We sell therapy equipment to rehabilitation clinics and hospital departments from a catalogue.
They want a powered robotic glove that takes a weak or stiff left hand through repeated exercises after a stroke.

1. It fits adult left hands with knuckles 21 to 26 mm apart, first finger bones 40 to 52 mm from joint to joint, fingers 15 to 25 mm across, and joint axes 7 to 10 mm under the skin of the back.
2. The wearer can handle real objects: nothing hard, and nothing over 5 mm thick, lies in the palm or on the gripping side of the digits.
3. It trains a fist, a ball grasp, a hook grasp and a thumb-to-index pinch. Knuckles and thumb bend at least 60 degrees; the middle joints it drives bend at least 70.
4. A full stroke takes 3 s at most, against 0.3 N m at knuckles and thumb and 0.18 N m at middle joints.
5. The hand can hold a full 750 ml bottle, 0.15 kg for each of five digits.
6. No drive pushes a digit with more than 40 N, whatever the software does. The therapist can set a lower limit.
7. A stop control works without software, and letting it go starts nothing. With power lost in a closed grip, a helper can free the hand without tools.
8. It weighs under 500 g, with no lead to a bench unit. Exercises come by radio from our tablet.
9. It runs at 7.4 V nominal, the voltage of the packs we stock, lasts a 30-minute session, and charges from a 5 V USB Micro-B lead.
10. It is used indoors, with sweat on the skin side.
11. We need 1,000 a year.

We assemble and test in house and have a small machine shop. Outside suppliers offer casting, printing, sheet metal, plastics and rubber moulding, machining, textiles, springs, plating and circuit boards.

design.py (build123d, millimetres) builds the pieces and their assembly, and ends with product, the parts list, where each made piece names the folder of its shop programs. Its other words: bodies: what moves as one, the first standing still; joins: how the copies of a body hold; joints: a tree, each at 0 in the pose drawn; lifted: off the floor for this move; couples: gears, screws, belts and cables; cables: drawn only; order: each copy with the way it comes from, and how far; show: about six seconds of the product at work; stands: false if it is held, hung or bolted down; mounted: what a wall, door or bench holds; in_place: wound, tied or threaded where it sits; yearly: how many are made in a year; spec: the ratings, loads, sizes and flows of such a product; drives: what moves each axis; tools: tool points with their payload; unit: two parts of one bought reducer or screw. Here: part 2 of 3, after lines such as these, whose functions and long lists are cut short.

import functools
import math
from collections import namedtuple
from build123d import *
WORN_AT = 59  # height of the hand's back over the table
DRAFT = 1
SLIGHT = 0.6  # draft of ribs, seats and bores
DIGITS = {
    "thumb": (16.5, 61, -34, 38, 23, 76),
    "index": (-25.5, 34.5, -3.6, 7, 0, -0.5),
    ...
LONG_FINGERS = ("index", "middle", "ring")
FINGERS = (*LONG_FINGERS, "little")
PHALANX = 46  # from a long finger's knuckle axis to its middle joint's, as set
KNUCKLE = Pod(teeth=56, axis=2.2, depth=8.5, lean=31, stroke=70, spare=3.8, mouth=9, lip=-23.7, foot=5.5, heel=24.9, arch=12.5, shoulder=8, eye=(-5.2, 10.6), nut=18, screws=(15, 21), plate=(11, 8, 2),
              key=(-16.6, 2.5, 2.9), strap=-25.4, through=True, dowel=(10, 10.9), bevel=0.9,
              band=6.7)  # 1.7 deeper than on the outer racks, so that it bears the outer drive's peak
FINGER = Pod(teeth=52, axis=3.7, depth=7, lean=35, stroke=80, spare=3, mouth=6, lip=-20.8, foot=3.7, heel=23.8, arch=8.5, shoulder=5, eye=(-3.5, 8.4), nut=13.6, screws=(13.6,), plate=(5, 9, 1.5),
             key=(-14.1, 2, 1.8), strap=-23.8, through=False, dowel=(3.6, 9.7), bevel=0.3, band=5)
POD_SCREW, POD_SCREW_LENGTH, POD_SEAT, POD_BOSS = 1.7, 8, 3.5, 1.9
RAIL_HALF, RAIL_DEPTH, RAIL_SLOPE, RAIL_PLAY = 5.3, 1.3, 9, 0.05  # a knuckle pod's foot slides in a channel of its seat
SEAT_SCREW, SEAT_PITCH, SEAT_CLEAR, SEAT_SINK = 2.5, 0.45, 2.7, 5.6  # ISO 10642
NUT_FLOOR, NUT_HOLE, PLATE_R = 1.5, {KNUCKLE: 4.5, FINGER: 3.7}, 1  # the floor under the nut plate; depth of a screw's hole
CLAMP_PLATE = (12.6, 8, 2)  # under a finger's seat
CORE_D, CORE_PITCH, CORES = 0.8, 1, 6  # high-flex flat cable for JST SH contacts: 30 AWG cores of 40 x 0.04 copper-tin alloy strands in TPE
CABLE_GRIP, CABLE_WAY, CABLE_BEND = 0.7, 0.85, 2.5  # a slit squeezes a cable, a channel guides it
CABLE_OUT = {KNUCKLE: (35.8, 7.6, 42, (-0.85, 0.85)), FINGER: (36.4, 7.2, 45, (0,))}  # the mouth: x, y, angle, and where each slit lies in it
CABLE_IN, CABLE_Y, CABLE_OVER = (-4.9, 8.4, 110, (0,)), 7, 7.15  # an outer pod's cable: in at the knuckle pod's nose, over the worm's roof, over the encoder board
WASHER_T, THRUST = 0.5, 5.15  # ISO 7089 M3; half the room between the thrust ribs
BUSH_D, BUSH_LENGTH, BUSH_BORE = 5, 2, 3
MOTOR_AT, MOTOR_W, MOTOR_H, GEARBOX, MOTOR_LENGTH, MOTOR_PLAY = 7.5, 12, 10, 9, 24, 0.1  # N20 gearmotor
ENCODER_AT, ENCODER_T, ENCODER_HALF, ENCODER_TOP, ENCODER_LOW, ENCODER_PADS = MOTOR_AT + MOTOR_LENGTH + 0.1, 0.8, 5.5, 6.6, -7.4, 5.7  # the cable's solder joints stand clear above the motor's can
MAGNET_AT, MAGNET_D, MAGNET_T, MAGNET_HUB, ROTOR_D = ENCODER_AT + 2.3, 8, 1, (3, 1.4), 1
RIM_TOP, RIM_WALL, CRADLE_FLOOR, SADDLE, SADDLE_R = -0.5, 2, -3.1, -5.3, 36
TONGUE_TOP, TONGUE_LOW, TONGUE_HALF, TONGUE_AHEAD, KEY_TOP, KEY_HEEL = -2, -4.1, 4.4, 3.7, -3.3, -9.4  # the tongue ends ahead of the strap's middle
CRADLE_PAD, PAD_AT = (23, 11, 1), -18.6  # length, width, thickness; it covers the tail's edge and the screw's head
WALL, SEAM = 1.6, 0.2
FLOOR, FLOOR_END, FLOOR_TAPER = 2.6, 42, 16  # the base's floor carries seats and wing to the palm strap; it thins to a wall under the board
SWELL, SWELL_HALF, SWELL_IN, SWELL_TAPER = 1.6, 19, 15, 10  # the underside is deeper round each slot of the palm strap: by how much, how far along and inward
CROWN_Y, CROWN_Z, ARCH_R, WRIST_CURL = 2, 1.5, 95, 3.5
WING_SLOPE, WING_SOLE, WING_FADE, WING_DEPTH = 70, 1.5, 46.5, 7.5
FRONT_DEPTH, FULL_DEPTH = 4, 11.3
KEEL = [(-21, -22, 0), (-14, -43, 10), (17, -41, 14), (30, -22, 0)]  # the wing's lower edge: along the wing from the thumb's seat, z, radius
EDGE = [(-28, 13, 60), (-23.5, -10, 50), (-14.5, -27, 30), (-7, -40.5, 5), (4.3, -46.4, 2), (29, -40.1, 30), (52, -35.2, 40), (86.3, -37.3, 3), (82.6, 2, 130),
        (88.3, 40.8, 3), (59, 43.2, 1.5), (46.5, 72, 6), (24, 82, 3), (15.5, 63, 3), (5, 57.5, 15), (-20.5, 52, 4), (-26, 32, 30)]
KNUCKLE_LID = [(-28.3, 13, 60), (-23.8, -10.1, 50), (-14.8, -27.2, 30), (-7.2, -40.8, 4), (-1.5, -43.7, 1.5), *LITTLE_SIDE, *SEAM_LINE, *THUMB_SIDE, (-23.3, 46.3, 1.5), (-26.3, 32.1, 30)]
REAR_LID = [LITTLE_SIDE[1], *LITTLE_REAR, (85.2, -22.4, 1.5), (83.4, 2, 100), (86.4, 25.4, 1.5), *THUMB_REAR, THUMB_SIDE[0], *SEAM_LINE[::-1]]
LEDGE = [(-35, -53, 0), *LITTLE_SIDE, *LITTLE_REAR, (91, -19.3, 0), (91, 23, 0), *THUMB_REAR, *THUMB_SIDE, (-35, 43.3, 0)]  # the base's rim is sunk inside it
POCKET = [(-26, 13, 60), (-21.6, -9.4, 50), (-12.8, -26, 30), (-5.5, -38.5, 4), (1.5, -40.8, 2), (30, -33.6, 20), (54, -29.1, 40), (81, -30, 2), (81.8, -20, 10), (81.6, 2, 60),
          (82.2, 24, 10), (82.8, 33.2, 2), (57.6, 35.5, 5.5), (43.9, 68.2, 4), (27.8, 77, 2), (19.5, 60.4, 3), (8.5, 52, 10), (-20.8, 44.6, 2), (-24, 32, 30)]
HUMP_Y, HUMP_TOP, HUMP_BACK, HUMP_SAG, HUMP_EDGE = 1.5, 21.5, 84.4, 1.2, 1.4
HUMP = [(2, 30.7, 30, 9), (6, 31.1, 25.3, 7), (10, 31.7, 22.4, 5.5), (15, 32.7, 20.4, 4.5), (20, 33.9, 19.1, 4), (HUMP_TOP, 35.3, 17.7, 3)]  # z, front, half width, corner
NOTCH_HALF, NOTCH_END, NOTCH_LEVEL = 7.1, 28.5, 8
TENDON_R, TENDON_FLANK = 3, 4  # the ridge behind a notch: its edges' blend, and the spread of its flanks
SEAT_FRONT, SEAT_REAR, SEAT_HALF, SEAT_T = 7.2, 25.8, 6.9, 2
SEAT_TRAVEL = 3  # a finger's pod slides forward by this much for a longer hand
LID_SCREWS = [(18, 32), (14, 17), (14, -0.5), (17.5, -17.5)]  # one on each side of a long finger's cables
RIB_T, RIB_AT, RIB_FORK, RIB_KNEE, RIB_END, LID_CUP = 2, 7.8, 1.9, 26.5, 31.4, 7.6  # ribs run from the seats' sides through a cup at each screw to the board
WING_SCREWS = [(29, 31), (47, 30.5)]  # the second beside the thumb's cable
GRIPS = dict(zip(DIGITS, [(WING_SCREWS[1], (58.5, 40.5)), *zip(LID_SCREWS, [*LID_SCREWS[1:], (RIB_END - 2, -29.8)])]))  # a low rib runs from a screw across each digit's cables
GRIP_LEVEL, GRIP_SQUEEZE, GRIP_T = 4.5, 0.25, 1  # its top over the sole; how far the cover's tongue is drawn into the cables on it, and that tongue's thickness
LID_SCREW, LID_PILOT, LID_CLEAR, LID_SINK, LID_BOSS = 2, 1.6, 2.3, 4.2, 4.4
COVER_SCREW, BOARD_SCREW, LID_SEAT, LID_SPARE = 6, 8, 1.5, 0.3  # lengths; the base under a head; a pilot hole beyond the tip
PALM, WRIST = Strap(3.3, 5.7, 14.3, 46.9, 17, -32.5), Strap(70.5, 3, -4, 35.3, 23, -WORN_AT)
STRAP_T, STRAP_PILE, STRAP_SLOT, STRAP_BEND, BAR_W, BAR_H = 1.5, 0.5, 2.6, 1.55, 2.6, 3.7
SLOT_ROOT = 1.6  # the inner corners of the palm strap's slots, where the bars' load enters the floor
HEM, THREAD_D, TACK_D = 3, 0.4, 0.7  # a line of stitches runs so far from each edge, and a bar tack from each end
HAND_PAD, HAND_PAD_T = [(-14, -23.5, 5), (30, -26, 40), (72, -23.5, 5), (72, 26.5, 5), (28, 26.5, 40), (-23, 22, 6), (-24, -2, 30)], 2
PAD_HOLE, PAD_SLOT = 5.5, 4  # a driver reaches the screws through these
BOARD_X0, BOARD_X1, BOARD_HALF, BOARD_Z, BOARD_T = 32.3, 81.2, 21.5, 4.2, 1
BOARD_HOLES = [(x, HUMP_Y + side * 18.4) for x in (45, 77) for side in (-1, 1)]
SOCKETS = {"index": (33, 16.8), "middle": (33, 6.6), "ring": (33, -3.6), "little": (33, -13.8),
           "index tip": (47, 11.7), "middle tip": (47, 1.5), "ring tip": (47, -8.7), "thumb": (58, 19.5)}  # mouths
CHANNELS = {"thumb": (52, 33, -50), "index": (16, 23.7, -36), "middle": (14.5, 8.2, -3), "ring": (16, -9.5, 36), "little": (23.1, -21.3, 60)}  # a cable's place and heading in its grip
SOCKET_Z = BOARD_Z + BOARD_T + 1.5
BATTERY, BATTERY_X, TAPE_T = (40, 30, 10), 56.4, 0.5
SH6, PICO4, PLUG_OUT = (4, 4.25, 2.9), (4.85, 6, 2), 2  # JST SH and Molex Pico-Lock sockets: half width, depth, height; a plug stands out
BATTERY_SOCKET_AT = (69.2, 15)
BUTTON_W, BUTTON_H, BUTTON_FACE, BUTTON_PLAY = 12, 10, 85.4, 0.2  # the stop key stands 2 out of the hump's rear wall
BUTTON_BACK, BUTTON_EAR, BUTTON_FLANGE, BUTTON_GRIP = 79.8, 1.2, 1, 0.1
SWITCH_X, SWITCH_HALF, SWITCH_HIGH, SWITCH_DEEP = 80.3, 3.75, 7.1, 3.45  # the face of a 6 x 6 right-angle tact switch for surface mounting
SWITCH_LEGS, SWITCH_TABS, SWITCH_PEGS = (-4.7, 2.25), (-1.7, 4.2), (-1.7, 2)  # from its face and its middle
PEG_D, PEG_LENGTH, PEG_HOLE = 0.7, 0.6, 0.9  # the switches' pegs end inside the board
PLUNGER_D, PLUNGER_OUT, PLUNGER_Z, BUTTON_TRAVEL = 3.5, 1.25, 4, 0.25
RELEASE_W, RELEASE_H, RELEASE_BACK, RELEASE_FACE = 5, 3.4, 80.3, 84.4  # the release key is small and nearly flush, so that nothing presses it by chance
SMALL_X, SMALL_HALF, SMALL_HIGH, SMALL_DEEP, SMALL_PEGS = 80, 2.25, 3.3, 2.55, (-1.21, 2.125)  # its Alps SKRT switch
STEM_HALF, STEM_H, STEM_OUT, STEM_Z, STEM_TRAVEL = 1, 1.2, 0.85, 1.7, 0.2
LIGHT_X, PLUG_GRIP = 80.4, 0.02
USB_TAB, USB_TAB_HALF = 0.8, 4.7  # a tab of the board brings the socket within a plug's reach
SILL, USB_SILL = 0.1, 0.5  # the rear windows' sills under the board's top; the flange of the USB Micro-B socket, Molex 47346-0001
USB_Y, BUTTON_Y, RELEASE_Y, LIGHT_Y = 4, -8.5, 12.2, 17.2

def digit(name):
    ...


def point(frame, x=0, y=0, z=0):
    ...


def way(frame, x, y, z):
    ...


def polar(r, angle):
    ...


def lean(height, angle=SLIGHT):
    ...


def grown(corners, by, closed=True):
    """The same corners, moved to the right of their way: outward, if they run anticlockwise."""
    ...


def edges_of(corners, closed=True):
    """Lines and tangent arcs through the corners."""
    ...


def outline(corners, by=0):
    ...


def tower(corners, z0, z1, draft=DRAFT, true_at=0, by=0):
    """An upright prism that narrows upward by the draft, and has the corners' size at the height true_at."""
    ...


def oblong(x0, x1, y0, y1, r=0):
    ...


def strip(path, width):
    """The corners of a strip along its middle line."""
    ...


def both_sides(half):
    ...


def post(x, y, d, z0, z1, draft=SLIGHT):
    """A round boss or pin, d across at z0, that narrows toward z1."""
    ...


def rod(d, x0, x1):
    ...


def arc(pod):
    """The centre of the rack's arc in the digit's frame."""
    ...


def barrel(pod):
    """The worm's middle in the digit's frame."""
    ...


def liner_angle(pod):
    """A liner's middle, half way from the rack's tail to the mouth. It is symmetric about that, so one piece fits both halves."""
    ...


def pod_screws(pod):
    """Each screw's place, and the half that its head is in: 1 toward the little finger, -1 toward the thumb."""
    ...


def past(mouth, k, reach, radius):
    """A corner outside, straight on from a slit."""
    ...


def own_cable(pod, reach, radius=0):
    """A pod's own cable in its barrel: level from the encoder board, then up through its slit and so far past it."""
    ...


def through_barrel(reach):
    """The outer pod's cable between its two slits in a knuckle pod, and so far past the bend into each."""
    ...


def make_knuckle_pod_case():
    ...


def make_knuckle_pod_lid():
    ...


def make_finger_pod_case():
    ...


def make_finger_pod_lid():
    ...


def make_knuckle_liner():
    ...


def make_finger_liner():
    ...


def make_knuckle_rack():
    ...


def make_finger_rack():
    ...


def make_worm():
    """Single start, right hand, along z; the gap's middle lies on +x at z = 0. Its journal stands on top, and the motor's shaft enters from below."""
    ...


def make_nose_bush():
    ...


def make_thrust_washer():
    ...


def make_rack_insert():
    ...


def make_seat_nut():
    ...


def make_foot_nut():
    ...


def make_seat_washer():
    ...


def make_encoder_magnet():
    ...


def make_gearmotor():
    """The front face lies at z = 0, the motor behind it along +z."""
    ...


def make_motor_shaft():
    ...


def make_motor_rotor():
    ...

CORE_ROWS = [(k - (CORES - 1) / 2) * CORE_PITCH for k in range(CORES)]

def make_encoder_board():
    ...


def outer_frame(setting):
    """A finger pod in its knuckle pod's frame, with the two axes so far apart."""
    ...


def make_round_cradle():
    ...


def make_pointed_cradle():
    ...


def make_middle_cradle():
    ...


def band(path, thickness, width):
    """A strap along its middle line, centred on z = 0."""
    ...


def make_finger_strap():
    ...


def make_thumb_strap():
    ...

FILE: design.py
def bent_pad(corners, radius, thickness, holes=(), slots=()):
    """A flat pad laid into an arch whose crown runs along x at y = z = 0; corners, holes (x, y, d) and the slots' corners are as seen on the crown's plane."""
    def wedge(edge):
        return Pos(0, 0, -radius) * Solid.make_loft([Pos(0, 0, k * radius) * Wire(edges_of(edge)).transform_geometry(Matrix([[1, 0, 0, 0], [0, k, 0, 0], [0, 0, 1, 0]])) for k in (0.7, 1.1)], ruled=True)

    with BuildPart() as pad:
        add(Pos(0, 0, -radius) * Rot(90, 0, 0) * rod(2 * radius, -100, 100))
        add(Pos(0, 0, -radius) * Rot(90, 0, 0) * rod(2 * (radius - thickness), -101, 101), mode=Mode.SUBTRACT)
        add(wedge(corners), mode=Mode.INTERSECT)
        for x, y, d in holes:
            add(Solid.make_cylinder(d / 2, radius + 1, Plane((x, 0, -radius), z_dir=(0, y, radius))), mode=Mode.SUBTRACT)
        for slot in slots:
            add(wedge(slot), mode=Mode.SUBTRACT)
    return pad.part


CRADLE_PAD_EDGE = oblong(-CRADLE_PAD[0] / 2, CRADLE_PAD[0] / 2, -CRADLE_PAD[1] / 2, CRADLE_PAD[1] / 2, 3)


def make_cradle_pad():
    return bent_pad(CRADLE_PAD_EDGE, SADDLE_R, CRADLE_PAD[2])


def hand_pad_plan():
    """Outline, holes and slots, from the crown of the arch."""
    screws = [(x, y, PAD_HOLE) for x, y in (*LID_SCREWS[1:], *BOARD_HOLES[:2])]
    seats = [upright(name, KNUCKLE.screws[0] - SEAT_TRAVEL - 1, KNUCKLE.screws[1] + 1.5, PAD_SLOT / 2, 0, 1.5) for name in ("middle", "ring")]
    corners, holes, *slots = [[(x, y - CROWN_Y, size) for x, y, size in spots] for spots in (HAND_PAD, screws, *seats)]
    return corners, holes, slots


def make_hand_pad():
    corners, holes, slots = hand_pad_plan()
    return bent_pad(corners, ARCH_R, HAND_PAD_T, holes, slots)


# ---------------------------------------------------------------- shell

def ramp(t):
    t = min(max(t, 0), 1)
    return t * t * (3 - 2 * t)


def blend_low(a, b, k):
    """The lower of two heights, with the crease between them rounded."""
    return min(a, b) - k * math.log1p(math.exp(-abs(a - b) / k))


WING_AT = point(digit("thumb"), KNUCKLE.nut, WING_SOLE)
WING_TURN = math.degrees(math.atan2(way(digit("thumb"), 0, 1, 0).X, way(digit("thumb"), 0, 1, 0).Y))
WING = Pos(WING_AT.X, WING_AT.Y) * Rot(0, 0, -WING_TURN)


def sole(x, y):
    """Height of the shell's underside."""
    across, (c, s) = y - CROWN_Y, polar(1, WING_TURN)
    arch = CROWN_Z - across ** 2 / (2 * ARCH_R) - WRIST_CURL * ramp((x - 20) / 65) * (across / 35) ** 4
    trace = blend_low(-blend_low(-WING_AT.Y + (x - WING_AT.X) * s / c, -WING_FADE - 10 * ramp((x - 54) / 20), 2), 78, 3)
    return blend_low(arch, WING_AT.Z - (y - trace) * c * math.tan(math.radians(WING_SLOPE)), 3.5)


def depth(x, y):
    """From the underside to the outer skin: thin over the knuckles, deep round the hump."""
    across = y - CROWN_Y
    full = ramp((x + 27 - min((y - 12) ** 2 / 110, 22)) / 36) * (1 - 0.5 * ramp((x - 48) / 38)) / (1 + (across / 35) ** 4)
    back = FRONT_DEPTH + (FULL_DEPTH - FRONT_DEPTH) * full
    wing = ramp((across - 24) / 24) * ramp((x + 8) / 30) * (1 - ramp((x - 44) / 22))
    return back + (WING_DEPTH - back) * wing


def floor_t(x, y):
    """From the underside to the floor's inside; beside the board, where the arch falls away, it stays thick for longer."""
    return WALL + (FLOOR - WALL) * ramp((FLOOR_END + (y - CROWN_Y) ** 2 / 50 - x) / FLOOR_TAPER)


def swell(x, y):
    """How far the underside stands out of the sole, beside the hand's pad."""
    at = point(strap_frame(PALM).inverse(), x, y)
    return SWELL * ramp((SWELL_HALF - abs(at.X)) / SWELL_TAPER) * ramp((abs(at.Y) - PALM.span + SWELL_IN) / SWELL_TAPER)


def normal(x, y):
    return Vector(sole(x - 0.1, y) - sole(x + 0.1, y), sole(x, y - 0.1) - sole(x, y + 0.1), 0.2).normalized()


def on_shell(x, y, height):
    return Vector(x, y, sole(x, y)) + normal(x, y) * height


@functools.cache
def stations():
    """Rows of (x, y) across the shell, evenly spaced along its arch."""
    rows = []
    for x in range(-44, 105, 4):
        ys, run = [-60], [0]
        while ys[-1] < 0 or sole(x, ys[-1]) > -62:
            ys.append(ys[-1] + 0.05)
            run.append(run[-1] + math.hypot(0.05, sole(x, ys[-1]) - sole(x, ys[-2])))
        rows.append([(x, ys[next(i for i, s in enumerate(run) if s >= run[-1] * k / 40 - 1e-9)]) for k in range(41)])
    return rows


@functools.cache
def below(skin, offset):
    """All that lies under the "sole" raised by the offset, or under the "underside", the "floor" or the "top" sunk by it."""
    height = {"underside": lambda x, y: -swell(x, y), "floor": floor_t, "top": depth}
    grid = [[on_shell(x, y, offset if skin == "sole" else height[skin](x, y) - offset) for x, y in row] for row in stations()]
    sections = [Edge.make_spline(row, parameters=list(range(len(row)))) for row in grid]
    return Solid.extrude(Shell.make_loft([Wire([s]) for s in sections]).faces()[0], (0, 0, -120))


def keel(offset):
    """All that lies under the wing's lower edge, raised by the offset."""
    edge = grown(KEEL, -offset, False)
    corners = [(edge[0][0] - 6, edge[0][1], 0), *edge, (edge[-1][0] + 6, edge[-1][1], 0), (edge[-1][0] + 8, -70, 0), (edge[0][0] - 8, -70, 0)]
    return WING * Pos(0, 40, 0) * Rot(90, 0, 0) * Solid.extrude(Face(Wire(edges_of(corners))), (0, 0, 46))


def hump(wall):
    with BuildPart() as body:
        for z, front, half, r in HUMP:
            back = HUMP_BACK - wall - lean(z, 3)
            front, half, r = front + wall, half - wall, r - wall / 2
            with BuildSketch(Plane.XY.offset(z - wall * z / HUMP_TOP)):
                add(outline([(front, HUMP_Y - half, r), (back + 0.4, HUMP_Y - half, r - 1.5), (back - HUMP_SAG, HUMP_Y, 120), (back + 0.4, HUMP_Y + half, r - 1.5), (front, HUMP_Y + half, r)]))
        loft()
        if not wall:
            fillet(body.faces().sort_by(Axis.Z)[-1].edges(), HUMP_EDGE)
    return body.part


def upright(name, x0, x1, half, level, r=0):
    """Corners in plan of a strip of a finger's frame at that level."""
    return [(*tuple(point(digit(name), x, level, z))[:2], r) for x, z in ((x0, half), (x1, half), (x1, -half), (x0, -half))]


def under_level(name, level):
    """All that lies below that level of a digit's frame."""
    return digit(name) * Solid.make_box(120, 40, 80, Plane((-40, level - 40, -40)))


def strap_frame(strap):
    return Pos(strap.x, strap.y) * Rot(0, 0, strap.skew)


def bar_sole(strap, side, along=0):
    at = point(strap_frame(strap), along, side * (strap.span + STRAP_SLOT / 2))
    return sole(at.X, at.Y)


def bar_top(strap, side):
    return round(max(bar_sole(strap, side, end * strap.width / 2) for end in (-1, 1)) + BAR_H, 1)


def boss_level(x, y):
    return round(sole(x, y) + 3.6, 1)


def lid_screws():
    """x, y, and the height of the face that each cover screw bears on."""
    return [(x, y, boss_level(x, y) - LID_SEAT) for x, y in (*LID_SCREWS, *WING_SCREWS)] + [(x, y, BOARD_Z - LID_SEAT) for x, y in BOARD_HOLES]


def rear_window(y, half, z0, z1, draft):
    """A notch through the hump's rear wall."""
    return tower(oblong(BOARD_X1 - 1, HUMP_BACK + 3, y - half, y + half), z0, z1, draft, true_at=BOARD_Z + BOARD_T)


REAR_WINDOWS = [(USB_Y, 4.2, 4.2), (BUTTON_Y, BUTTON_W / 2 + BUTTON_PLAY + 0.15, BUTTON_H + 2 * BUTTON_PLAY),
                (RELEASE_Y, RELEASE_W / 2 + BUTTON_PLAY + 0.05, RELEASE_H + 2 * BUTTON_PLAY), (LIGHT_Y, 1.1, 2.2)]  # y, half width, height over the board


def beside(name, x, z):
    return tuple(point(digit(name), x, NOTCH_LEVEL, z))[:2]


def ribs():
    """They carry each finger's moment back from its seat, and make a channel for its cables between them."""
    ends = [SOCKETS["index"][1] + 9, *[(SOCKETS[a][1] + SOCKETS[b][1]) / 2 for a, b in zip(FINGERS, FINGERS[1:])]]
    paths = [[beside("little", SEAT_REAR - 3, SEAT_HALF - 1), (RIB_END, -29.5)]]
    for k, (x, y) in enumerate(LID_SCREWS):
        paths.append([(x, y), (RIB_KNEE, ends[k]), (RIB_END, ends[k])])
        for name, side in ((FINGERS[k], -1), (FINGERS[k - 1], 1))[:1 + (k > 0)]:
            paths.append([beside(name, SEAT_FRONT + 4, side * RIB_AT), beside(name, NOTCH_END, side * RIB_AT), (x, y + side * RIB_FORK)])
    return [tower(strip(path, RIB_T), -16, 14, SLIGHT, true_at=5) for path in paths] + [post(x, y, LID_CUP + 0.4, -15, 15) for x, y in LID_SCREWS]

def grip_rib(name):
    return tower(strip(GRIPS[name], RIB_T), -16.5, 14.5, SLIGHT, true_at=4) & below("sole", GRIP_LEVEL)


def layers(name):
    """A long finger's two cables lie one on the other."""
    return 2 if name in LONG_FINGERS else 1


def grip_tongue(name):
    """It hangs from a cover beside a screw and squeezes a digit's cables onto their rib, so that no pull reaches the plugs."""
    start, end = map(Vector, GRIPS[name])
    short = (end - start).normalized() * (LID_CUP / 2 + 0.4)
    return tower(strip([tuple(start + short)[:2], tuple(end - short)[:2]], GRIP_T), -10, 20, -SLIGHT, true_at=8) - below("sole", GRIP_LEVEL + layers(name) * CORE_D - GRIP_SQUEEZE)


def seat(name):
    """A finger's seat, with the channel that keys its pod's foot."""
    z, half, top = DIGITS[name][2], RAIL_HALF + RAIL_PLAY, KNUCKLE.foot + RAIL_DEPTH
    plan = [(*beside(name, x, across), r) for x, across, r in both_sides([(SEAT_FRONT, SEAT_HALF - 2, 1.5), (SEAT_FRONT + 3.5, SEAT_HALF, 1.5), (SEAT_REAR, SEAT_HALF, 1)])]
    channel = [(0, KNUCKLE.foot + rise, side * (half + lean(rise, RAIL_SLOPE))) for side, rise in ((-1, 3), (-1, 0), (1, 0), (1, 3))]
    return (tower(plan, z - 8, z + 9, true_at=z + top) & under_level(name, top)) - digit(name) * Solid.extrude(Face(Wire.make_polygon(channel)), (30, 0, 0))


@functools.cache
def base_top():
    """The base as its upper side shapes it; it runs on below the sole."""
    with BuildPart() as tray:
        add(tower(POCKET, -46, 20, -SLIGHT))
        add(below("floor", 0), mode=Mode.SUBTRACT)
        add(keel(2.4), mode=Mode.SUBTRACT)
        add(ribs(), mode=Mode.SUBTRACT)
        add([grip_rib(name) for name in DIGITS], mode=Mode.SUBTRACT)
    with BuildPart() as ledge:
        add(tower(LEDGE, -45, 21, -SLIGHT, by=SEAM / 2))
        add(below("top", WALL + 0.1), mode=Mode.SUBTRACT)
        add(keel(3.8), mode=Mode.SUBTRACT)
    with BuildPart() as base:
        add(tower(EDGE, -48, 18, SLIGHT, true_at=-8))
        add(below("top", 0), mode=Mode.INTERSECT)
        add(ledge.part, mode=Mode.SUBTRACT)
        add(tray.part, mode=Mode.SUBTRACT)
        # A slot for each end of a strap; the bar outside it lies lower than the rim
        for strap in (PALM, WRIST):
            for side in (-1, 1):
                y, half, top = side * strap.span, strap.width / 2 + 0.5, bar_top(strap, side)
                slot = [(u, v, SLOT_ROOT if strap is PALM and abs(v) < strap.span else r) for u, v, r in oblong(-half, half, y - STRAP_SLOT / 2, y + STRAP_SLOT / 2, 0.9)]
                add(strap_frame(strap) * tower(slot, -30, 10, -SLIGHT, true_at=-12), mode=Mode.SUBTRACT)
                add(strap_frame(strap) * tower(oblong(-half - 0.1, half + 0.1, *sorted((y, y + side * 8))), top, 10, -8, true_at=top), mode=Mode.SUBTRACT)
        # The fingers' seats, slotted for their two screws
        for name in FINGERS:
            z = DIGITS[name][2]
            add(seat(name))
            add(tower(upright(name, KNUCKLE.screws[0] - SEAT_TRAVEL - 1.5, KNUCKLE.screws[1] + 1.5, SEAT_SCREW / 2 + 0.25, KNUCKLE.foot - 1, 1.3), z - 9, z + 10, -SLIGHT, true_at=z + KNUCKLE.foot), mode=Mode.SUBTRACT)
        add(WING * tower(oblong(-8, 7.4, -4, 8), -41, WING_AT.Z + 8, true_at=WING_AT.Z) & under_level("thumb", KNUCKLE.foot))
        for x, y, _ in lid_screws():
            top = boss_level(x, y) if (x, y) not in BOARD_HOLES else BOARD_Z
            if (x, y) not in BOARD_HOLES:
                add(post(x, y, LID_BOSS + 0.5, top, 16, -DRAFT), mode=Mode.SUBTRACT)
            if (x, y) not in LID_SCREWS:
                add(post(x, y, LID_SINK + 2.4, top, -14, -DRAFT))
            add(post(x, y, LID_CLEAR, -15, top + 1, 0), mode=Mode.SUBTRACT)
        for y, half, _ in REAR_WINDOWS:
            add(rear_window(y, half, BOARD_Z + BOARD_T - (USB_SILL if y == USB_Y else SILL), 12, -DRAFT), mode=Mode.SUBTRACT)
        add(tower(oblong(BOARD_X1 - 2, BOARD_X1 + USB_TAB + 0.25, USB_Y - USB_TAB_HALF - 0.7, USB_Y + USB_TAB_HALF + 0.7), BOARD_Z - 0.2, 13, -DRAFT, true_at=BOARD_Z), mode=Mode.SUBTRACT)
    return base.part


@functools.cache
def base_under():
    """The hand's side: the sole, the wing's lower edge, the pockets for the clamp plates and the sinks for screw heads."""
    with BuildPart() as under:
        add(below("underside", 0))
        add(keel(0))
        for name in FINGERS:
            z = DIGITS[name][2]
            pocket = upright(name, KNUCKLE.nut - CLAMP_PLATE[0] / 2 - SEAT_TRAVEL - 0.15, KNUCKLE.nut + CLAMP_PLATE[0] / 2 + 0.15, CLAMP_PLATE[1] / 2 + 0.3, KNUCKLE.foot - SEAT_T - 1, 1)
            add(tower(pocket, z - 9, z + 9, true_at=z + KNUCKLE.foot - SEAT_T) & under_level(name, KNUCKLE.foot - SEAT_T))
        for x, y, z in lid_screws():
            add(post(x, y, LID_SINK, z, -16, -DRAFT))
    return under.part


def make_base():
    with BuildPart() as base:
        add(base_top())
        add(base_under(), mode=Mode.SUBTRACT)
        # The thumb's seat is drilled from the hand's side
        for x in KNUCKLE.screws:
            at = digit("thumb") * Pos(x, 0, 0) * Rot(-90, 0, 0)
            add(at * post(0, 0, SEAT_CLEAR, -1, KNUCKLE.foot + 1, 0), mode=Mode.SUBTRACT)
            add(at * post(0, 0, SEAT_SINK + 2, WING_SOLE - 1, WING_SOLE + SEAT_SINK / 2 - 1, 45), mode=Mode.SUBTRACT)
    return base.part


def tendon(name):
    """The low ridge that runs back from a finger's notch."""
    frame, sections = digit(name), []
    for x, rise, half in ((2, -1.2, 8.2), (14, 0.7, 8.2), (27, 1.5, 7.7), (38, 0.3, 6.6), (47, -1.6, 5.5)):
        at = point(frame, x, 8)
        level = on_shell(at.X, at.Y, depth(at.X, at.Y)).Z - DIGITS[name][2] + rise
        slope = math.tan(math.asin(normal(at.X, at.Y).Y) - math.radians(DIGITS[name][5]))
        corners = [(-z, level + dy + z * slope, r) for dy, z, r in ((0, -half, TENDON_R), (0, half, TENDON_R), (-4, half + TENDON_FLANK, 0), (-4, -half - TENDON_FLANK, 0))]
        sections.append(frame * Pos(x, 0, 0) * Rot(0, 90, 0) * Wire(edges_of(corners)))
    return Solid.make_loft(sections)


@functools.cache
def knuckle_cover_skin():
    with BuildPart() as skin:
        add(below("top", 0))
        for name in FINGERS:
            add(tendon(name))
    return skin.part


def lid_bosses(spots):
    """Bosses that hang from a cover, and their drafted pilot holes, which have their size half way down."""
    levels = [boss_level(x, y) if (x, y) not in BOARD_HOLES else BOARD_Z + BOARD_T for x, y in spots]
    deep = [(BOARD_SCREW - BOARD_T if spot in BOARD_HOLES else COVER_SCREW) - LID_SEAT + LID_SPARE for spot in spots]
    return [post(x, y, LID_BOSS, z, 26, -DRAFT) for (x, y), z in zip(spots, levels)], [post(x, y, LID_PILOT + 2 * lean(1 + h / 2), z - 1, z + h) for (x, y), z, h in zip(spots, levels, deep)]


@functools.cache
def knuckle_cover_inside():
    """The cover as its inside and edges shape it; it runs on above the skin."""
    bosses, pilots = lid_bosses(LID_SCREWS)
    with BuildPart() as body:
        add(tower(KNUCKLE_LID, -30, 24, -SLIGHT, by=-SEAM / 2))
        for name in FINGERS:
            add(tower(upright(name, -15, NOTCH_END, NOTCH_HALF, NOTCH_LEVEL, 0.8), -31, 25, SLIGHT, true_at=6), mode=Mode.SUBTRACT)
        add(below("top", WALL), mode=Mode.SUBTRACT)
        add(bosses)
        add([grip_tongue(name) for name in FINGERS])
        add(pilots, mode=Mode.SUBTRACT)
    return body.part


def make_knuckle_cover():
    with BuildPart() as cover:
        add(knuckle_cover_inside())
        add(knuckle_cover_skin(), mode=Mode.INTERSECT)
    return cover.part


def thumb_window():
    """The opening for the thumb pod's leg and its cable; a slide draws it along y."""
    half, end, frame = NOTCH_HALF + 0.4, NOTCH_END + 0.7, Rot(-90, 0, 0)
    corners = [(-4, half, 1), (end, half, 1), (end, -half, 1), (9, -half, 2), (7, -18, 1), (-4, -18, 1)]
    seen = [(*tuple(point(frame.inverse() * digit("thumb"), x, WING_SOLE + WING_DEPTH - WALL / 2, z))[:2], r) for x, z, r in corners]
    return frame * tower(seen, 46, 95, -DRAFT, true_at=60)


@functools.cache
def rear_cover_skin():
    with BuildPart() as skin:
        add(below("top", 0))
        add(hump(0))
    return skin.part


@functools.cache
def rear_cover_inside():
    bosses, pilots = lid_bosses([*WING_SCREWS, *BOARD_HOLES])
    with BuildPart() as body:
        add(tower(REAR_LID, -45, 27, -SLIGHT, by=-SEAM / 2))
        add(below("top", WALL), mode=Mode.SUBTRACT)
        add(hump(WALL), mode=Mode.SUBTRACT)
        add(keel(4), mode=Mode.SUBTRACT)
        add(bosses)
        add(grip_tongue("thumb"))
        # Ribs that hold the battery between them
        for x in (BATTERY_X - 3, BATTERY_X + 6.5):
            for side in (-1, 1):
                y0, y1 = sorted((HUMP_Y + side * (BATTERY[1] / 2 + 0.2), HUMP_Y + side * 23))
                add(tower(oblong(x - WALL / 2, x + WALL / 2, y0, y1), 12, 26, -DRAFT, true_at=14))
        add(pilots, mode=Mode.SUBTRACT)
        for y, half, height in REAR_WINDOWS:
            add(rear_window(y, half, 0, BOARD_Z + BOARD_T + height, DRAFT), mode=Mode.SUBTRACT)
    return body.part


def make_rear_cover():
    with BuildPart() as cover:
        add(rear_cover_inside())
        add(rear_cover_skin(), mode=Mode.INTERSECT)
        add(thumb_window(), mode=Mode.SUBTRACT)
    return cover.part


def hand_strap_path(strap):
    """Up through each slot, over its bar, and back down onto itself; x across the hand toward the thumb, y up."""
    lap, bend, bar, sides = STRAP_T + STRAP_PILE, STRAP_BEND + STRAP_T / 2, strap.span + STRAP_SLOT / 2 + BAR_W / 2, []
    inner, outer, low = bar - bend, bar + bend, strap.low + STRAP_T / 2 + lap
    for side in (-1, 1):
        high, neck = bar_top(strap, side) + STRAP_T / 2 + 0.6, bar_sole(strap, side) - 4
        r = min(neck - low - 4, 22)
        tab = [(strap.span - r - (9 if side > 0 else 14 - r / 2), low - lap, 0), (outer, low - lap, r + 4)]
        sides.append([(side * x, y, radius) for x, y, radius in (*tab, (outer, high, bend), (inner, high, bend), (inner, low, r))])
    return sides[0] + sides[1][::-1]


def skin_height(x, y):
    """Height of the outer skin over a point of the plan."""
    u, v = x, y
    for _ in range(20):
        top = on_shell(u, v, depth(u, v))
        u, v = u + (x - top.X) * 0.7, v + (y - top.Y) * 0.7
    return top.Z


def make_palm_strap():
    return band(hand_strap_path(PALM), STRAP_T, PALM.width)


def make_wrist_strap():
    return band(hand_strap_path(WRIST), STRAP_T, WRIST.width)


# ---------------------------------------------------------------- electrics and standard parts

BOARD_EDGE = oblong(BOARD_X0, BOARD_X1, HUMP_Y - BOARD_HALF, HUMP_Y + BOARD_HALF, 2)
BOARD_EDGE[2:2] = [(x, USB_Y + y, r) for x, y, r in both_sides([(BOARD_X1, -USB_TAB_HALF - USB_TAB, 1), (BOARD_X1 + USB_TAB, -USB_TAB_HALF, 0.8)])]
BOARD_HOLE = 2.2


def pair(spot, x=0, y=0):
    return [(x + spot[0], y + side * spot[1]) for side in (-1, 1)]


def make_main_board():
    with BuildPart() as board:
        extrude(outline(BOARD_EDGE), amount=BOARD_T)
        with Locations(*BOARD_HOLES):
            Hole(BOARD_HOLE / 2)
        with Locations(*pair(SWITCH_PEGS, SWITCH_X, BUTTON_Y), *pair(SMALL_PEGS, SMALL_X, RELEASE_Y)):
            Hole(PEG_HOLE / 2)
    return board.part


def block(x0, x1, half, z0, z1):
    return Solid.make_box(x1 - x0, 2 * half, z1 - z0, Plane((x0, -half, z0)))


def socket(half, deep, high):
    """A side-entry socket with its mouth at x = 0, and a key in its roof."""
    with BuildPart() as body:
        add(block(0, deep, half, 0, high))
        add([block(-1, deep - 1.2, half - 0.5, 0.4, high - 0.5), block(-1, deep - 1.2, 0.5, 1, high - 0.25)], mode=Mode.SUBTRACT)
    return body.part


def plug(half, deep, high):
    with BuildPart() as body:
        add([block(-PLUG_OUT, deep - 1.2, half - 0.5 + PLUG_GRIP, 0.4, high - 0.5), block(-PLUG_OUT, deep - 1.2, 0.5, 1, high - 0.25), block(-PLUG_OUT, 0, half - 0.1, 0.1, high - 0.1)])
    return body.part


def make_cable_socket():
    return socket(*SH6)


def make_cable_plug():
    return plug(*SH6)


def make_battery_socket():
    return socket(*PICO4)


def make_battery_plug():
    return plug(*PICO4)


def make_battery():
    with BuildPart() as pack:
        Box(*BATTERY, align=(Align.CENTER, Align.CENTER, Align.MAX))
        fillet(pack.edges(), 1.5)
    return pack.part


def make_battery_tape():
    with BuildPart() as tape:
        Box(BATTERY[0] - 8, BATTERY[1] - 8, TAPE_T, align=(Align.CENTER, Align.CENTER, Align.MIN))
    return tape.part


def button_hollow():
    """The room for the switch's body in the key's back, and the pocket that grips its plunger."""
    low, face = -BUTTON_H / 2 - BUTTON_PLAY, SWITCH_X - BUTTON_BACK
    with BuildPart() as hollow:
        add(tower(oblong(-SWITCH_HALF - 0.4, SWITCH_HALF + 0.4, low - 1, low + SWITCH_HIGH + 0.4), -1, face + BUTTON_TRAVEL + 0.15, 2, true_at=face))
        add(post(0, low + PLUNGER_Z, PLUNGER_D - 2 * BUTTON_GRIP, 0, face + PLUNGER_OUT, 0))
    return hollow.part


@functools.cache
def button_outside():
    with BuildPart() as key:
        with BuildSketch():
            RectangleRounded(BUTTON_W + 2 * BUTTON_EAR, BUTTON_H, 0.8)
        extrude(amount=BUTTON_FLANGE)
        with BuildSketch(Plane.XY.offset(BUTTON_FLANGE)):
            RectangleRounded(BUTTON_W, BUTTON_H, 0.8)
        extrude(amount=BUTTON_FACE - BUTTON_BACK - BUTTON_FLANGE, taper=SLIGHT)
        fillet(key.edges().group_by(Axis.Z)[-1], 0.6)
    return key.part


def make_stop_button():
    """A key with an ear behind the wall on each side; it stands along z."""
    with BuildPart() as key:
        add(button_outside())
        add(button_hollow(), mode=Mode.SUBTRACT)
    return key.part


def plunger(play):
    return [Pos(0, 0, PLUNGER_Z) * rod(d + 2 * play, x0, x1) for d, x0, x1 in ((PLUNGER_D, -1, PLUNGER_OUT), (PLUNGER_D + 1, -1.3 - BUTTON_TRAVEL * bool(play), -0.6))]


def make_stop_switch():
    """Its face lies at x = 0. Two legs and the two tabs of its steel frame lie on the board's pads, and two pegs take the push."""
    with BuildPart() as switch:
        add(block(-SWITCH_DEEP, 0, SWITCH_HALF, 0, SWITCH_HIGH))
        add([Pos(x, y) * block(-0.7, -SWITCH_DEEP - x, 0.35, 0, 0.3) for x, y in pair(SWITCH_LEGS)])
        add([Pos(x, y) * block(-1, 1, 0.5, 0, 0.3) for x, y in pair(SWITCH_TABS)])
        add([post(x, y, PEG_D, 0, -PEG_LENGTH, 0) for x, y in pair(SWITCH_PEGS)])
        add(plunger(0.03), mode=Mode.SUBTRACT)
    return switch.part


def make_stop_plunger():
    with BuildPart() as piece:
        add(plunger(0))
    return piece.part


def stem(play):
    return [block(x0, x1, half + play, STEM_Z - STEM_H / 2 - play, STEM_Z + STEM_H / 2 + play) for half, x0, x1 in ((STEM_HALF, -0.6, STEM_OUT), (STEM_HALF + 0.5, -1 - STEM_TRAVEL * bool(play), -0.4))]


def make_release_switch():
    """Its face lies at x = 0."""
    with BuildPart() as switch:
        add(block(-SMALL_DEEP, 0, SMALL_HALF, 0, SMALL_HIGH))
        add([post(x, y, PEG_D, 0.3, -PEG_LENGTH, 0) for x, y in pair(SMALL_PEGS)])
        add(stem(0.03), mode=Mode.SUBTRACT)
    return switch.part


def make_release_plunger():
    with BuildPart() as piece:
        add(stem(0))
    return piece.part


def release_hollow():
    """The pocket that grips the switch's stem."""
    y, half = STEM_Z - RELEASE_H / 2 - BUTTON_PLAY, STEM_HALF - BUTTON_GRIP / 2
    return tower(oblong(-half, half, y - STEM_H / 2, y + STEM_H / 2), -1, SMALL_X + STEM_OUT - RELEASE_BACK, 0)


@functools.cache
def release_outside():
    with BuildPart() as key:
        with BuildSketch():
            with Locations((0, BUTTON_EAR / 2)):
                RectangleRounded(RELEASE_W, RELEASE_H + BUTTON_EAR, 0.8)
        extrude(amount=BUTTON_FLANGE)
        with BuildSketch(Plane.XY.offset(BUTTON_FLANGE)):
            RectangleRounded(RELEASE_W, RELEASE_H, 0.8)
        extrude(amount=RELEASE_FACE - RELEASE_BACK - BUTTON_FLANGE, taper=SLIGHT)
        fillet(key.edges().group_by(Axis.Z)[-1], 0.5)
    return key.part


def make_release_button():
    """A key with an ear behind the wall above it; it stands along z."""
    with BuildPart() as key:
        add(release_outside())
        add(release_hollow(), mode=Mode.SUBTRACT)
    return key.part


def make_status_led():
    with BuildPart() as led:
        add(block(-0.8, 0, 0.8, 0, 1))
    return led.part


def make_light_pipe():
    with BuildPart() as pipe:
        add([block(0, 3.4, 1, 0, 2), block(0, 1, 1.8, 0, 2)])
    return pipe.part


def tapping_screw(d, length):
    """A cross-recessed pan head on a plain shank that ends in a point."""
    head, height = 1.9 * d, 0.83 * d
    with BuildPart() as screw:
        with BuildSketch(Plane.XZ):
            with BuildLine():
                Polyline((0, height), (0, -length), (0.1 * d, -length), (d / 2, -length + 0.8 * d), (d / 2, 0), (head / 2, 0), (head / 2, 0.5 * height))
                RadiusArc((head / 2, 0.5 * height), (0.3 * head, height), -0.7 * height)
                Line((0.3 * head, height), (0, height))
            make_face()
        revolve(axis=Axis.Z)
        with BuildSketch(Plane.XY.offset(height)):
            Rectangle(0.55 * head, 0.13 * head)
            Rectangle(0.13 * head, 0.55 * head)
        extrude(amount=-0.6 * height, mode=Mode.SUBTRACT)
    return screw.part


def sunk_screw(d, length):
    """ISO 10642."""
    with BuildPart() as screw:
        with BuildSketch(Plane.XZ):
            Polygon((0, 0), (0, -length), (0.4 * d, -length), (d / 2, 0.1 * d - length), (d / 2, -0.62 * d), (1.12 * d, 0), align=None)
        revolve(axis=Axis.Z)
        with BuildSketch():
            RegularPolygon(0.31 * d, 6, major_radius=False)
        extrude(amount=-0.4 * d, mode=Mode.SUBTRACT)
    return screw.part


# ---------------------------------------------------------------- where everything stands

HAND = Pos(0, 0, WORN_AT)
ALONG = Location(Plane((0, 0, 0), x_dir=(0, -1, 0), z_dir=(1, 0, 0)))  # z along the motor, x toward the rack
UP = Rot(-90, 0, 0)  # z out of a digit's back
DOWN = Rot(90, 0, 0)
Stage = namedtuple("Stage", "name pod at on")
STAGES = [Stage(name, KNUCKLE, HAND * digit(name), "hand") for name in DIGITS] + [Stage(f"{name} tip", FINGER, HAND * digit(name) * outer_frame(PHALANX), name) for name in LONG_FINGERS]
KNUCKLES, TIPS = STAGES[:len(DIGITS)], STAGES[len(DIGITS):]
ENDS, MIDDLES = [s for s in KNUCKLES if s.name not in LONG_FINGERS], [s for s in KNUCKLES if s.name in LONG_FINGERS]


def on_motor(stage, x):
    return stage.at * barrel(stage.pod) * Pos(x, 0, 0) * ALONG


def on_cradle(stage, x=0, z=0):
    return stage.at * Pos(x, stage.pod.mouth + z) * UP


def on_strap(strap):
    return HAND * strap_frame(strap) * Rot(0, 0, 90) * DOWN


def on_socket(name):
    return HAND * Pos(*SOCKETS[name], BOARD_Z + BOARD_T) * Rot(0, 0, -90 * (name == "thumb"))


BATTERY_TOP = HAND * Pos(BATTERY_X, HUMP_Y, HUMP_TOP - WALL - TAPE_T)
BATTERY_SOCKET = HAND * Pos(*BATTERY_SOCKET_AT, BOARD_Z + BOARD_T) * Rot(0, 0, -90)
STOP = HAND * Pos(SWITCH_X, BUTTON_Y, BOARD_Z + BOARD_T)
RELEASE = HAND * Pos(SMALL_X, RELEASE_Y, BOARD_Z + BOARD_T)


def along(body, frame, path):
    """Stations of a flat cable that lies across a frame's z: body, place, way, and the way across."""
    edges, out = edges_of(path, False), []
    for edge in edges:
        for t in (0, 0.5) if edge.geom_type == GeomType.CIRCLE and edge.length > 2 * edge.radius else (0,) if edge.length > 0.6 else ():
            out.append((body, point(frame, *edge @ t), way(frame, *edge % t), way(frame, 0, 0, 1)))
    return out + [(body, point(frame, *edges[-1] @ 1), way(frame, *edges[-1] % 1), way(frame, 0, 0, 1))]


def in_barrel(pod, corners):
    return [(*tuple(point(barrel(pod), x, y))[:2], r) for x, y, r in corners]


def from_encoder(pod, reach, radius=0):
    return in_barrel(pod, own_cable(pod, reach, radius))


def through_pod():
    """Down into a knuckle pod's nose, over its worm's roof and its motor, and out beside its own cable."""
    return in_barrel(KNUCKLE, [past(CABLE_IN, 0, 0.8, 0), *through_barrel(0)[1:-1], past(CABLE_OUT[KNUCKLE], 1, 7.5, 8)])


def to_socket(name, before=0):
    frame = on_socket(name)
    return ("hand", point(frame, -PLUG_OUT - before, 0, SOCKET_Z - BOARD_Z - BOARD_T), way(frame, 1, 0, 0), way(frame, 0, -1, 0))


def over_floor(x, y, height, heading):
    n = normal(x, y)
    ahead = Vector(*polar(1, heading))
    ahead = (ahead - Vector(0, 0, ahead.dot(n) / n.Z)).normalized()
    return ("hand", HAND.position + on_shell(x, y, height), ahead, ahead.cross(n))


def in_grip(name, layer):
    x, y, heading = CHANNELS[name]
    return over_floor(x, y, GRIP_LEVEL + (layer + 0.5) * (CORE_D - GRIP_SQUEEZE / layers(name)), heading)


def in_channel(name, layer):
    """From a finger's notch, between the ribs, to its grip; layer 1 lies on layer 0."""
    return [over_floor(*beside(name, NOTCH_END + 1.5, 0), FLOOR + 0.5 + layer, -DIGITS[name][3]), in_grip(name, layer)]


def ribbon(stage):
    """The way of one pod's flat cable, from its encoder board to its plug."""
    name = stage.name
    if name == "thumb":
        loop = [*from_encoder(KNUCKLE, 10, 9), (36.5, 52, 9), (31.5, 34, 20), (26.3, 19, 14), (26.3, 6.5, CABLE_BEND), (29.2, 6.5, 0)]
        edge = ("hand", point(on_socket(name), -PLUG_OUT - 3, 0, 0.4), way(on_socket(name), 2, 0, 1), way(on_socket(name), 0, -1, 0))
        return along("hand", stage.at, loop) + [over_floor(47, 42, 4.2, -55), in_grip(name, 0), edge, to_socket(name)]
    if stage.pod is KNUCKLE:
        loop = [*from_encoder(KNUCKLE, 6.4, 7), (29.6, 51.5, 6.5), (29.6, 35, 20), (26.3, 21, 14), (26.3, 7, 0)]
        return along("hand", stage.at, loop) + in_channel(name, 0) + [to_socket(name, 1), to_socket(name)]
    root = HAND * digit(stage.on)
    out = from_encoder(FINGER, 6)
    back = [*through_pod(), (30.8, 52.9, 7.6), (30.8, 34.8, 20), (27.3, 21, 13), (27.3, 7.4, 0)]
    # The free loop between the two pods gives the knuckle its whole stroke
    loop = [(stage.on, point(root, x, y), way(root, *polar(1, heading), 0), way(root, 0, 0, 1)) for x, y, heading in ((-26.5, 73, 20), (-17.5, 71.5, -42))]
    x, y = SOCKETS[stage.on]
    over = [("hand", HAND.position + Vector(x + dx, y + (SOCKETS[name][1] - y) * share, BOARD_Z + BOARD_T + SH6[2] + 0.6), Vector(1, turn, 0).normalized(), Vector(0, -1, 0))
            for dx, share, turn in ((-PLUG_OUT, 0.1, -0.15), (SH6[1], 0.55, -0.35))]
    return along(stage.on, stage.at, out) + loop + along("hand", root, back) + in_channel(stage.on, 1) + over + [to_socket(name)]


def cores(stations):
    return [{"d": CORE_D, "finish": "#4aa3e8 plastic", "through": [[body, list(at + across * row), list(ahead)] for body, at, ahead, across in stations]} for row in CORE_ROWS]

def stitches(strap):
    """The thread along each hem, and the bar tack across each end, on both faces of the strap."""
    frame, half, threads = on_strap(strap), strap.width / 2 - HEM, []
    for face in (-1, 1):
        edges = edges_of(grown(hand_strap_path(strap), face * STRAP_T / 2, False), False)
        edges[0], edges[-1] = edges[0].trim(HEM / edges[0].length, 1), edges[-1].trim(0, 1 - HEM / edges[-1].length)
        spots = [(edge, t) for edge in edges if edge.length > 0.6 for t in ((0, 0.25, 0.5, 0.75) if edge.geom_type == GeomType.CIRCLE else (0,))] + [(edges[-1], 1)]
        threads += [(THREAD_D, [["hand", list(point(frame, *tuple(edge @ t)[:2], side * half)), list(way(frame, *edge % t))] for edge, t in spots]) for side in (-1, 1)]
        threads += [(TACK_D, [["hand", list(point(frame, end.X, end.Y, side * half)), list(way(frame, 0, 0, 1))] for side in (-1, 1)]) for end in (edges[0] @ 0, edges[-1] @ 1)]
    return [{"d": d, "finish": "#3a373f fabric", "through": thread} for d, thread in threads]


def battery_leads():
    """Plus, the tap between the cells, the thermistor and minus. Their loop beside the board lets the rear cover stand open while they are plugged."""
    (x, y), z, start = BATTERY_SOCKET_AT, BOARD_Z + BOARD_T + 1, 49.8
    stations = [((start, HUMP_Y + BATTERY[1] / 2, 13.4), (0, 1, 0), (1.05, 0, 0)), ((start, 19.6, 10.3), (0, 0, -1), (1.05, 0, 0)), ((start, 22, 7), (0, 5, -3), (1.05, 0, 0)),
                ((start + 0.4, 25.6, 4), (1, 3, -3), (1, -0.3, 0)), ((55.5, 28, 0.8), (10, 0, -1), (0, -1, 0.35)), ((63, 28, 0.8), (10, 0, 1), (0, -1, 0.35)),
                ((x - 0.3, 25.2, 4.2), (1, -4, 4), (-1.2, -0.2, 0)), ((x, 21.8, z), (0, -1, 0), (-1.4, 0, 0)), ((x, y + PLUG_OUT, z), (0, -1, 0), (-1.5, 0, 0))]
    return [{"d": 1, "finish": colour + " plastic", "through": [["hand", list(HAND.position + Vector(at) + Vector(across) * (k - 1.5)), list(Vector(ahead).normalized())] for at, ahead, across in stations]}
            for k, colour in enumerate(("red", "blue", "white", "black"))]


if __name__ == "__main__":
    knuckle_case, knuckle_lid, finger_case, finger_lid = make_knuckle_pod_case(), make_knuckle_pod_lid(), make_finger_pod_case(), make_finger_pod_lid()
    knuckle_rack, finger_rack, knuckle_liner, finger_liner = make_knuckle_rack(), make_finger_rack(), make_knuckle_liner(), make_finger_liner()
    gearmotor, motor_shaft, motor_rotor, encoder_board, encoder_magnet = make_gearmotor(), make_motor_shaft(), make_motor_rotor(), make_encoder_board(), make_encoder_magnet()
    worm, thrust_washer, nose_bush = make_worm(), make_thrust_washer(), make_nose_bush()
    round_cradle, middle_cradle, pointed_cradle, cradle_pad, finger_strap = make_round_cradle(), make_middle_cradle(), make_pointed_cradle(), make_cradle_pad(), make_finger_strap()
    cable_socket, cable_plug = make_cable_socket(), make_cable_plug()
    pod_screw, long_screw, short_screw = tapping_screw(POD_SCREW, POD_SCREW_LENGTH), tapping_screw(LID_SCREW, BOARD_SCREW), tapping_screw(LID_SCREW, COVER_SCREW)
    cradle_screw, tip_screw, foot_screw, seat_screw = sunk_screw(KNUCKLE.key[1], 6), sunk_screw(FINGER.key[1], 6), sunk_screw(SEAT_SCREW, 6), sunk_screw(SEAT_SCREW, 8)
    thumb_screw, seat_nut, foot_nut, seat_washer, rack_insert = sunk_screw(SEAT_SCREW, 8), make_seat_nut(), make_foot_nut(), make_seat_washer(), make_rack_insert()

    assembly = Compound(children=[
        HAND * make_base(),  # Base-1
        HAND * make_knuckle_cover(),  # Knuckle cover-1
        HAND * make_rear_cover(),  # Rear cover-1
        HAND * Pos(0, CROWN_Y, CROWN_Z) * make_hand_pad(),  # Hand pad-1
        on_strap(PALM) * make_palm_strap(),  # Palm strap-1
        on_strap(WRIST) * make_wrist_strap(),  # Wrist strap-1
        HAND * Pos(0, 0, BOARD_Z) * make_main_board(),  # Main board-1
        *[on_socket(s.name) * cable_socket for s in STAGES],  # Cable socket
        *[on_socket(s.name) * cable_plug for s in STAGES],  # Cable plug
        BATTERY_SOCKET * make_battery_socket(),  # Battery socket-1
        BATTERY_SOCKET * make_battery_plug(),  # Battery plug-1
        BATTERY_TOP * make_battery(),  # Battery-1
        BATTERY_TOP * make_battery_tape(),  # Battery tape-1
        STOP * Pos(BUTTON_BACK - SWITCH_X, 0, BUTTON_H / 2 + BUTTON_PLAY) * Rot(0, 0, 90) * DOWN * make_stop_button(),  # Stop button-1
        STOP * make_stop_switch(),  # Stop switch-1
        STOP * make_stop_plunger(),  # Stop plunger-1
        RELEASE * Pos(RELEASE_BACK - SMALL_X, 0, RELEASE_H / 2 + BUTTON_PLAY) * Rot(0, 0, 90) * DOWN * make_release_button(),  # Release button-1
        RELEASE * make_release_switch(),  # Release switch-1
        RELEASE * make_release_plunger(),  # Release plunger-1
        HAND * Pos(LIGHT_X, LIGHT_Y, BOARD_Z + BOARD_T) * make_light_pipe(),  # Light pipe-1
        HAND * Pos(LIGHT_X, LIGHT_Y, BOARD_Z + BOARD_T) * make_status_led(),  # Status LED-1
        *[HAND * Pos(at) * Rot(180, 0, 0) * short_screw for at in lid_screws()[:-len(BOARD_HOLES)]],  # Cover screw
        *[HAND * Pos(at) * Rot(180, 0, 0) * long_screw for at in lid_screws()[-len(BOARD_HOLES):]],  # Board screw
        *[s.at * knuckle_case for s in KNUCKLES],  # Knuckle pod case
        *[s.at * knuckle_lid for s in KNUCKLES],  # Knuckle pod lid
        *[s.at * knuckle_rack for s in KNUCKLES],  # Knuckle rack
        *[s.at * finger_case for s in TIPS],  # Finger pod case
        *[s.at * finger_lid for s in TIPS],  # Finger pod lid
        *[s.at * finger_rack for s in TIPS],  # Finger rack
        *[s.at * arc(KNUCKLE) * Rot(0, 0, liner_angle(KNUCKLE) - 90) * Rot(0, flip, 0) * knuckle_liner for s in KNUCKLES for flip in (0, 180)],  # Knuckle liner
        *[s.at * arc(FINGER) * Rot(0, 0, liner_angle(FINGER) - 90) * Rot(0, flip, 0) * finger_liner for s in TIPS for flip in (0, 180)],  # Finger liner
        *[on_motor(s, MOTOR_AT) * gearmotor for s in STAGES],  # Gearmotor
        *[on_motor(s, MOTOR_AT) * motor_shaft for s in STAGES],  # Motor shaft
        *[on_motor(s, MOTOR_AT) * motor_rotor for s in STAGES],  # Motor rotor
        *[on_motor(s, ENCODER_AT) * encoder_board for s in STAGES],  # Encoder board
        *[on_motor(s, MAGNET_AT) * encoder_magnet for s in STAGES],  # Encoder magnet
        *[on_motor(s, 0) * Rot(180, 0, 0) * worm for s in STAGES],  # Worm
        *[on_motor(s, x) * thrust_washer for s in STAGES for x in (THRUST - WASHER_T - 0.05, 0.05 - THRUST)],  # Thrust washer
        *[on_motor(s, -THRUST - BUSH_LENGTH) * nose_bush for s in STAGES],  # Nose bush
        *[s.at * Pos(at) * Rot(90 - 90 * head, 0, 0) * Pos(0, 0, POD_SEAT) * pod_screw for s in STAGES for at, head in pod_screws(s.pod)],  # Pod screw
        *[s.at * Pos(KNUCKLE.nut, KNUCKLE.foot + NUT_FLOOR) * UP * seat_nut for s in KNUCKLES],  # Seat nut
        *[s.at * Pos(FINGER.nut, FINGER.foot + NUT_FLOOR) * UP * foot_nut for s in TIPS],  # Foot nut
        *[s.at * Pos(KNUCKLE.nut, KNUCKLE.foot - SEAT_T) * DOWN * seat_washer for s in KNUCKLES[1:]],  # Seat washer
        *[s.at * Pos(x, KNUCKLE.foot - SEAT_T - CLAMP_PLATE[2]) * DOWN * seat_screw for s in KNUCKLES[1:] for x in KNUCKLE.screws],  # Seat screw
        *[KNUCKLES[0].at * Pos(x, WING_SOLE) * DOWN * thumb_screw for x in KNUCKLE.screws],  # Thumb screw
        *[s.at * Pos(KNUCKLE.key[0], KNUCKLE.mouth + KEY_TOP) * DOWN * rack_insert for s in KNUCKLES],  # Rack insert
        *[on_cradle(s) * round_cradle for s in ENDS],  # Round cradle
        *[on_cradle(s) * middle_cradle for s in MIDDLES],  # Middle cradle
        *[on_cradle(s) * pointed_cradle for s in TIPS],  # Pointed cradle
        *[on_cradle(s, KNUCKLE.key[0], SADDLE + 0.06) * Rot(180, 0, 0) * cradle_screw for s in KNUCKLES],  # Cradle screw
        *[on_cradle(s, FINGER.key[0], SADDLE + 0.06) * Rot(180, 0, 0) * tip_screw for s in TIPS],  # Tip screw
        *[on_cradle(s, FINGER.nut, SADDLE + 0.06) * Rot(180, 0, 0) * foot_screw for s in TIPS],  # Foot screw
        *[on_cradle(s, PAD_AT, SADDLE) * cradle_pad for s in STAGES],  # Cradle pad
        *[s.at * Pos(s.pod.strap, s.pod.mouth) * Rot(0, 90, 0) * finger_strap for s in STAGES[1:]],  # Finger strap
        STAGES[0].at * Pos(KNUCKLE.strap, KNUCKLE.mouth) * Rot(0, 90, 0) * make_thumb_strap(),  # Thumb strap-1
    ])


def copies(stage):
    """The names of one stage's copies."""
    n, knuckle = STAGES.index(stage) + 1, stage.pod is KNUCKLE
    kind, k = ("Knuckle", n) if knuckle else ("Finger", n - len(KNUCKLES))
    names = {key: f"{piece}-{n}" for key, piece in dict(motor="Gearmotor", shaft="Motor shaft", rotor="Motor rotor", encoder="Encoder board", magnet="Encoder magnet", worm="Worm", bush="Nose bush",
                                                        pad="Cradle pad", socket="Cable socket", plug="Cable plug").items()}
    cradles = next(f"{piece}-{group.index(stage) + 1}" for piece, group in (("Round cradle", ENDS), ("Middle cradle", MIDDLES), ("Pointed cradle", TIPS)) if stage in group)
    names.update(case=f"{kind} pod case-{k}", lid=f"{kind} pod lid-{k}", rack=f"{kind} rack-{k}", cradle=cradles, strap=f"Finger strap-{n - 1}" if n > 1 else "Thumb strap-1",
                 rear_washer=f"Thrust washer-{2 * n - 1}", front_washer=f"Thrust washer-{2 * n}", screws=[f"Pod screw-{3 * n - i}" for i in (2, 1, 0)],
                 liners=[f"{kind} liner-{2 * k - i}" for i in (1, 0)])
    if knuckle:
        names.update(nut=f"Seat nut-{k}", inserts=[f"Rack insert-{k}"], cradle_screw=f"Cradle screw-{k}", mounts=[f"Seat screw-{2 * k - 4 + i}" if k > 1 else f"Thumb screw-{i}" for i in (1, 2)])
    else:
        names.update(nut=f"Foot nut-{k}", inserts=[], cradle_screw=f"Tip screw-{k}", mounts=[f"Foot screw-{k}"])
    return namedtuple("Copies", names)(**names)


def put(names, frame=None, *direction, travel=20):
    return {"put": [names] if isinstance(names, str) else names} | ({"from": list(way(frame, *direction)), "travel": travel} if frame else {})


def build(stage):
    """One stage on the bench: drive, rack, pod, cradle."""
    c, at, axis, name = copies(stage), stage.at, on_motor(stage, 0), stage.name
    return [
        {"group": f"{name} drive", "steps": [put([c.motor, c.shaft, c.rotor]), put(c.encoder, axis, 0, 0, 1), put(c.magnet, axis, 0, 0, 1),
                                             *[put(piece, axis, 0, 0, -1) for piece in (c.rear_washer, c.worm, c.front_washer, c.bush)]]},
        *[{"group": f"{name} rack", "steps": [put(c.rack), put(insert, at, 0, -1, 0)]} for insert in c.inserts],
        {"group": f"{name} pod", "steps": [put(c.case), *[put(piece, at, 0, 0, -1) for piece in (c.liners[0], f"@{name} rack" if c.inserts else c.rack, f"@{name} drive", c.nut, c.liners[1], c.lid)],
                                           put(c.screws[1:], at, 0, 0, -1), put(c.screws[0], at, 0, 0, 1),
                                           put(c.cradle, at, 0, -1, 0), put(c.cradle_screw, at, 0, -1, 0)]},
    ]


def build_digit(stage):
    steps = [put(f"@{stage.name} pod")]
    tips = [tip for tip in TIPS if tip.on == stage.name]
    for tip in tips:
        steps += [put(f"@{tip.name} pod", tip.at, -1, 0.1, 0, travel=30), put(copies(tip).mounts, tip.at, 0, -1, 0)]
    steps += [put([copies(s).pad for s in (stage, *tips)], stage.at, 0, -1, 0), {"put": [copies(s).strap for s in (stage, *tips)], "in_place": "threaded"}]
    # The outer pod comes first: its cable is laid through the knuckle pod before that is closed. It comes in between its rails from the front, slanting down a little
    return [*[step for s in (*tips, stage) for step in build(s)], {"group": f"{stage.name} digit", "steps": steps}]


def mount(stage):
    washer = [put(f"Seat washer-{KNUCKLES.index(stage)}", stage.at, 0, -1, 0, travel=10)] * (stage.name != "thumb")
    return [put(f"@{stage.name} digit", stage.at, 0, 1, 0, travel=80), *washer, put(copies(stage).mounts, stage.at, 0, -1, 0, travel=10)]


def hinge(name, on, frame, **more):
    return {"name": name, "type": "hinge", "on": on, "moves": name, "at": list(frame.position), "axis": list(way(frame, 0, 0, 1))} | more


def pose(knuckle, tip, thumb, **others):
    return {s.name: others.get(s.name.replace(" ", "_"), thumb if s.name == "thumb" else knuckle if s.pod is KNUCKLE else tip) for s in STAGES}


bodies = {"hand": []} | {s.name + part: [] for s in STAGES for part in ("", " worm", " rotor")} | {key.lower(): [f"{key} plunger-1", f"{key} button-1"] for key in ("Stop", "Release")}
for stage in STAGES:
    c = copies(stage)
    bodies[stage.on] += [c.case, c.lid, *c.liners, c.motor, c.encoder, c.bush, c.rear_washer, c.front_washer, c.nut, *c.mounts, *c.screws]
    bodies[stage.name] += [c.rack, *c.inserts, c.cradle, c.cradle_screw, c.pad, c.strap]
    bodies[stage.name + " worm"] += [c.shaft, c.worm]
    bodies[stage.name + " rotor"] += [c.rotor, c.magnet]

# The gearmotor at 6 V: speed and current with no load, torque and current at stall. It bears a quarter of its stall torque for good
GEARBOX_RATIO, FREE_RPM, FREE_AMPS, STALL_TORQUE, STALL_AMPS = 100, 310, 0.1, 0.167, 1.6
# Worm, thrust washer and guide: least at the end of the stroke in worn grease (friction 0.12), most at its start in fresh PTFE grease (0.06)
LEAST_EFFICIENCY, MOST_EFFICIENCY = {KNUCKLE: 0.198, FINGER: 0.192}, 0.49
# A DRV8411A mirrors this share of the winding's current into a resistor (ohms), and chops when that reaches the logic rail's volts, within the spread
# A knuckle's resistor is picked round this value at the board's test, which trims its limit
MIRROR, SENSE, TRIP_VOLTS, TRIP_SPREAD = 200e-6, {KNUCKLE: 45900, FINGER: 54900}, 3.3, {KNUCKLE: 0.02, FINGER: 0.05}
BOARD_PARTS = ["Battery socket-1", "Stop switch-1", "Release switch-1", "Status LED-1"]
MOTOR = "N20 DC motor 6 V 0.42 A with 100:1 spur gearbox, 3 x 9 D shaft and tail shaft, 0.035 N m at 245 rpm (310 rpm free, 0.167 N m at stall)"
SWITCH = "surface-mount right-angle tact switch 6 x 6 with two pegs and its own spring, normally open, 3.5 N, 12 V 50 mA"
SMALL_SWITCH = "Alps SKRTLAE010 surface-mount side-push tact switch with its own spring, normally open, 1.6 N, 12 V 50 mA"
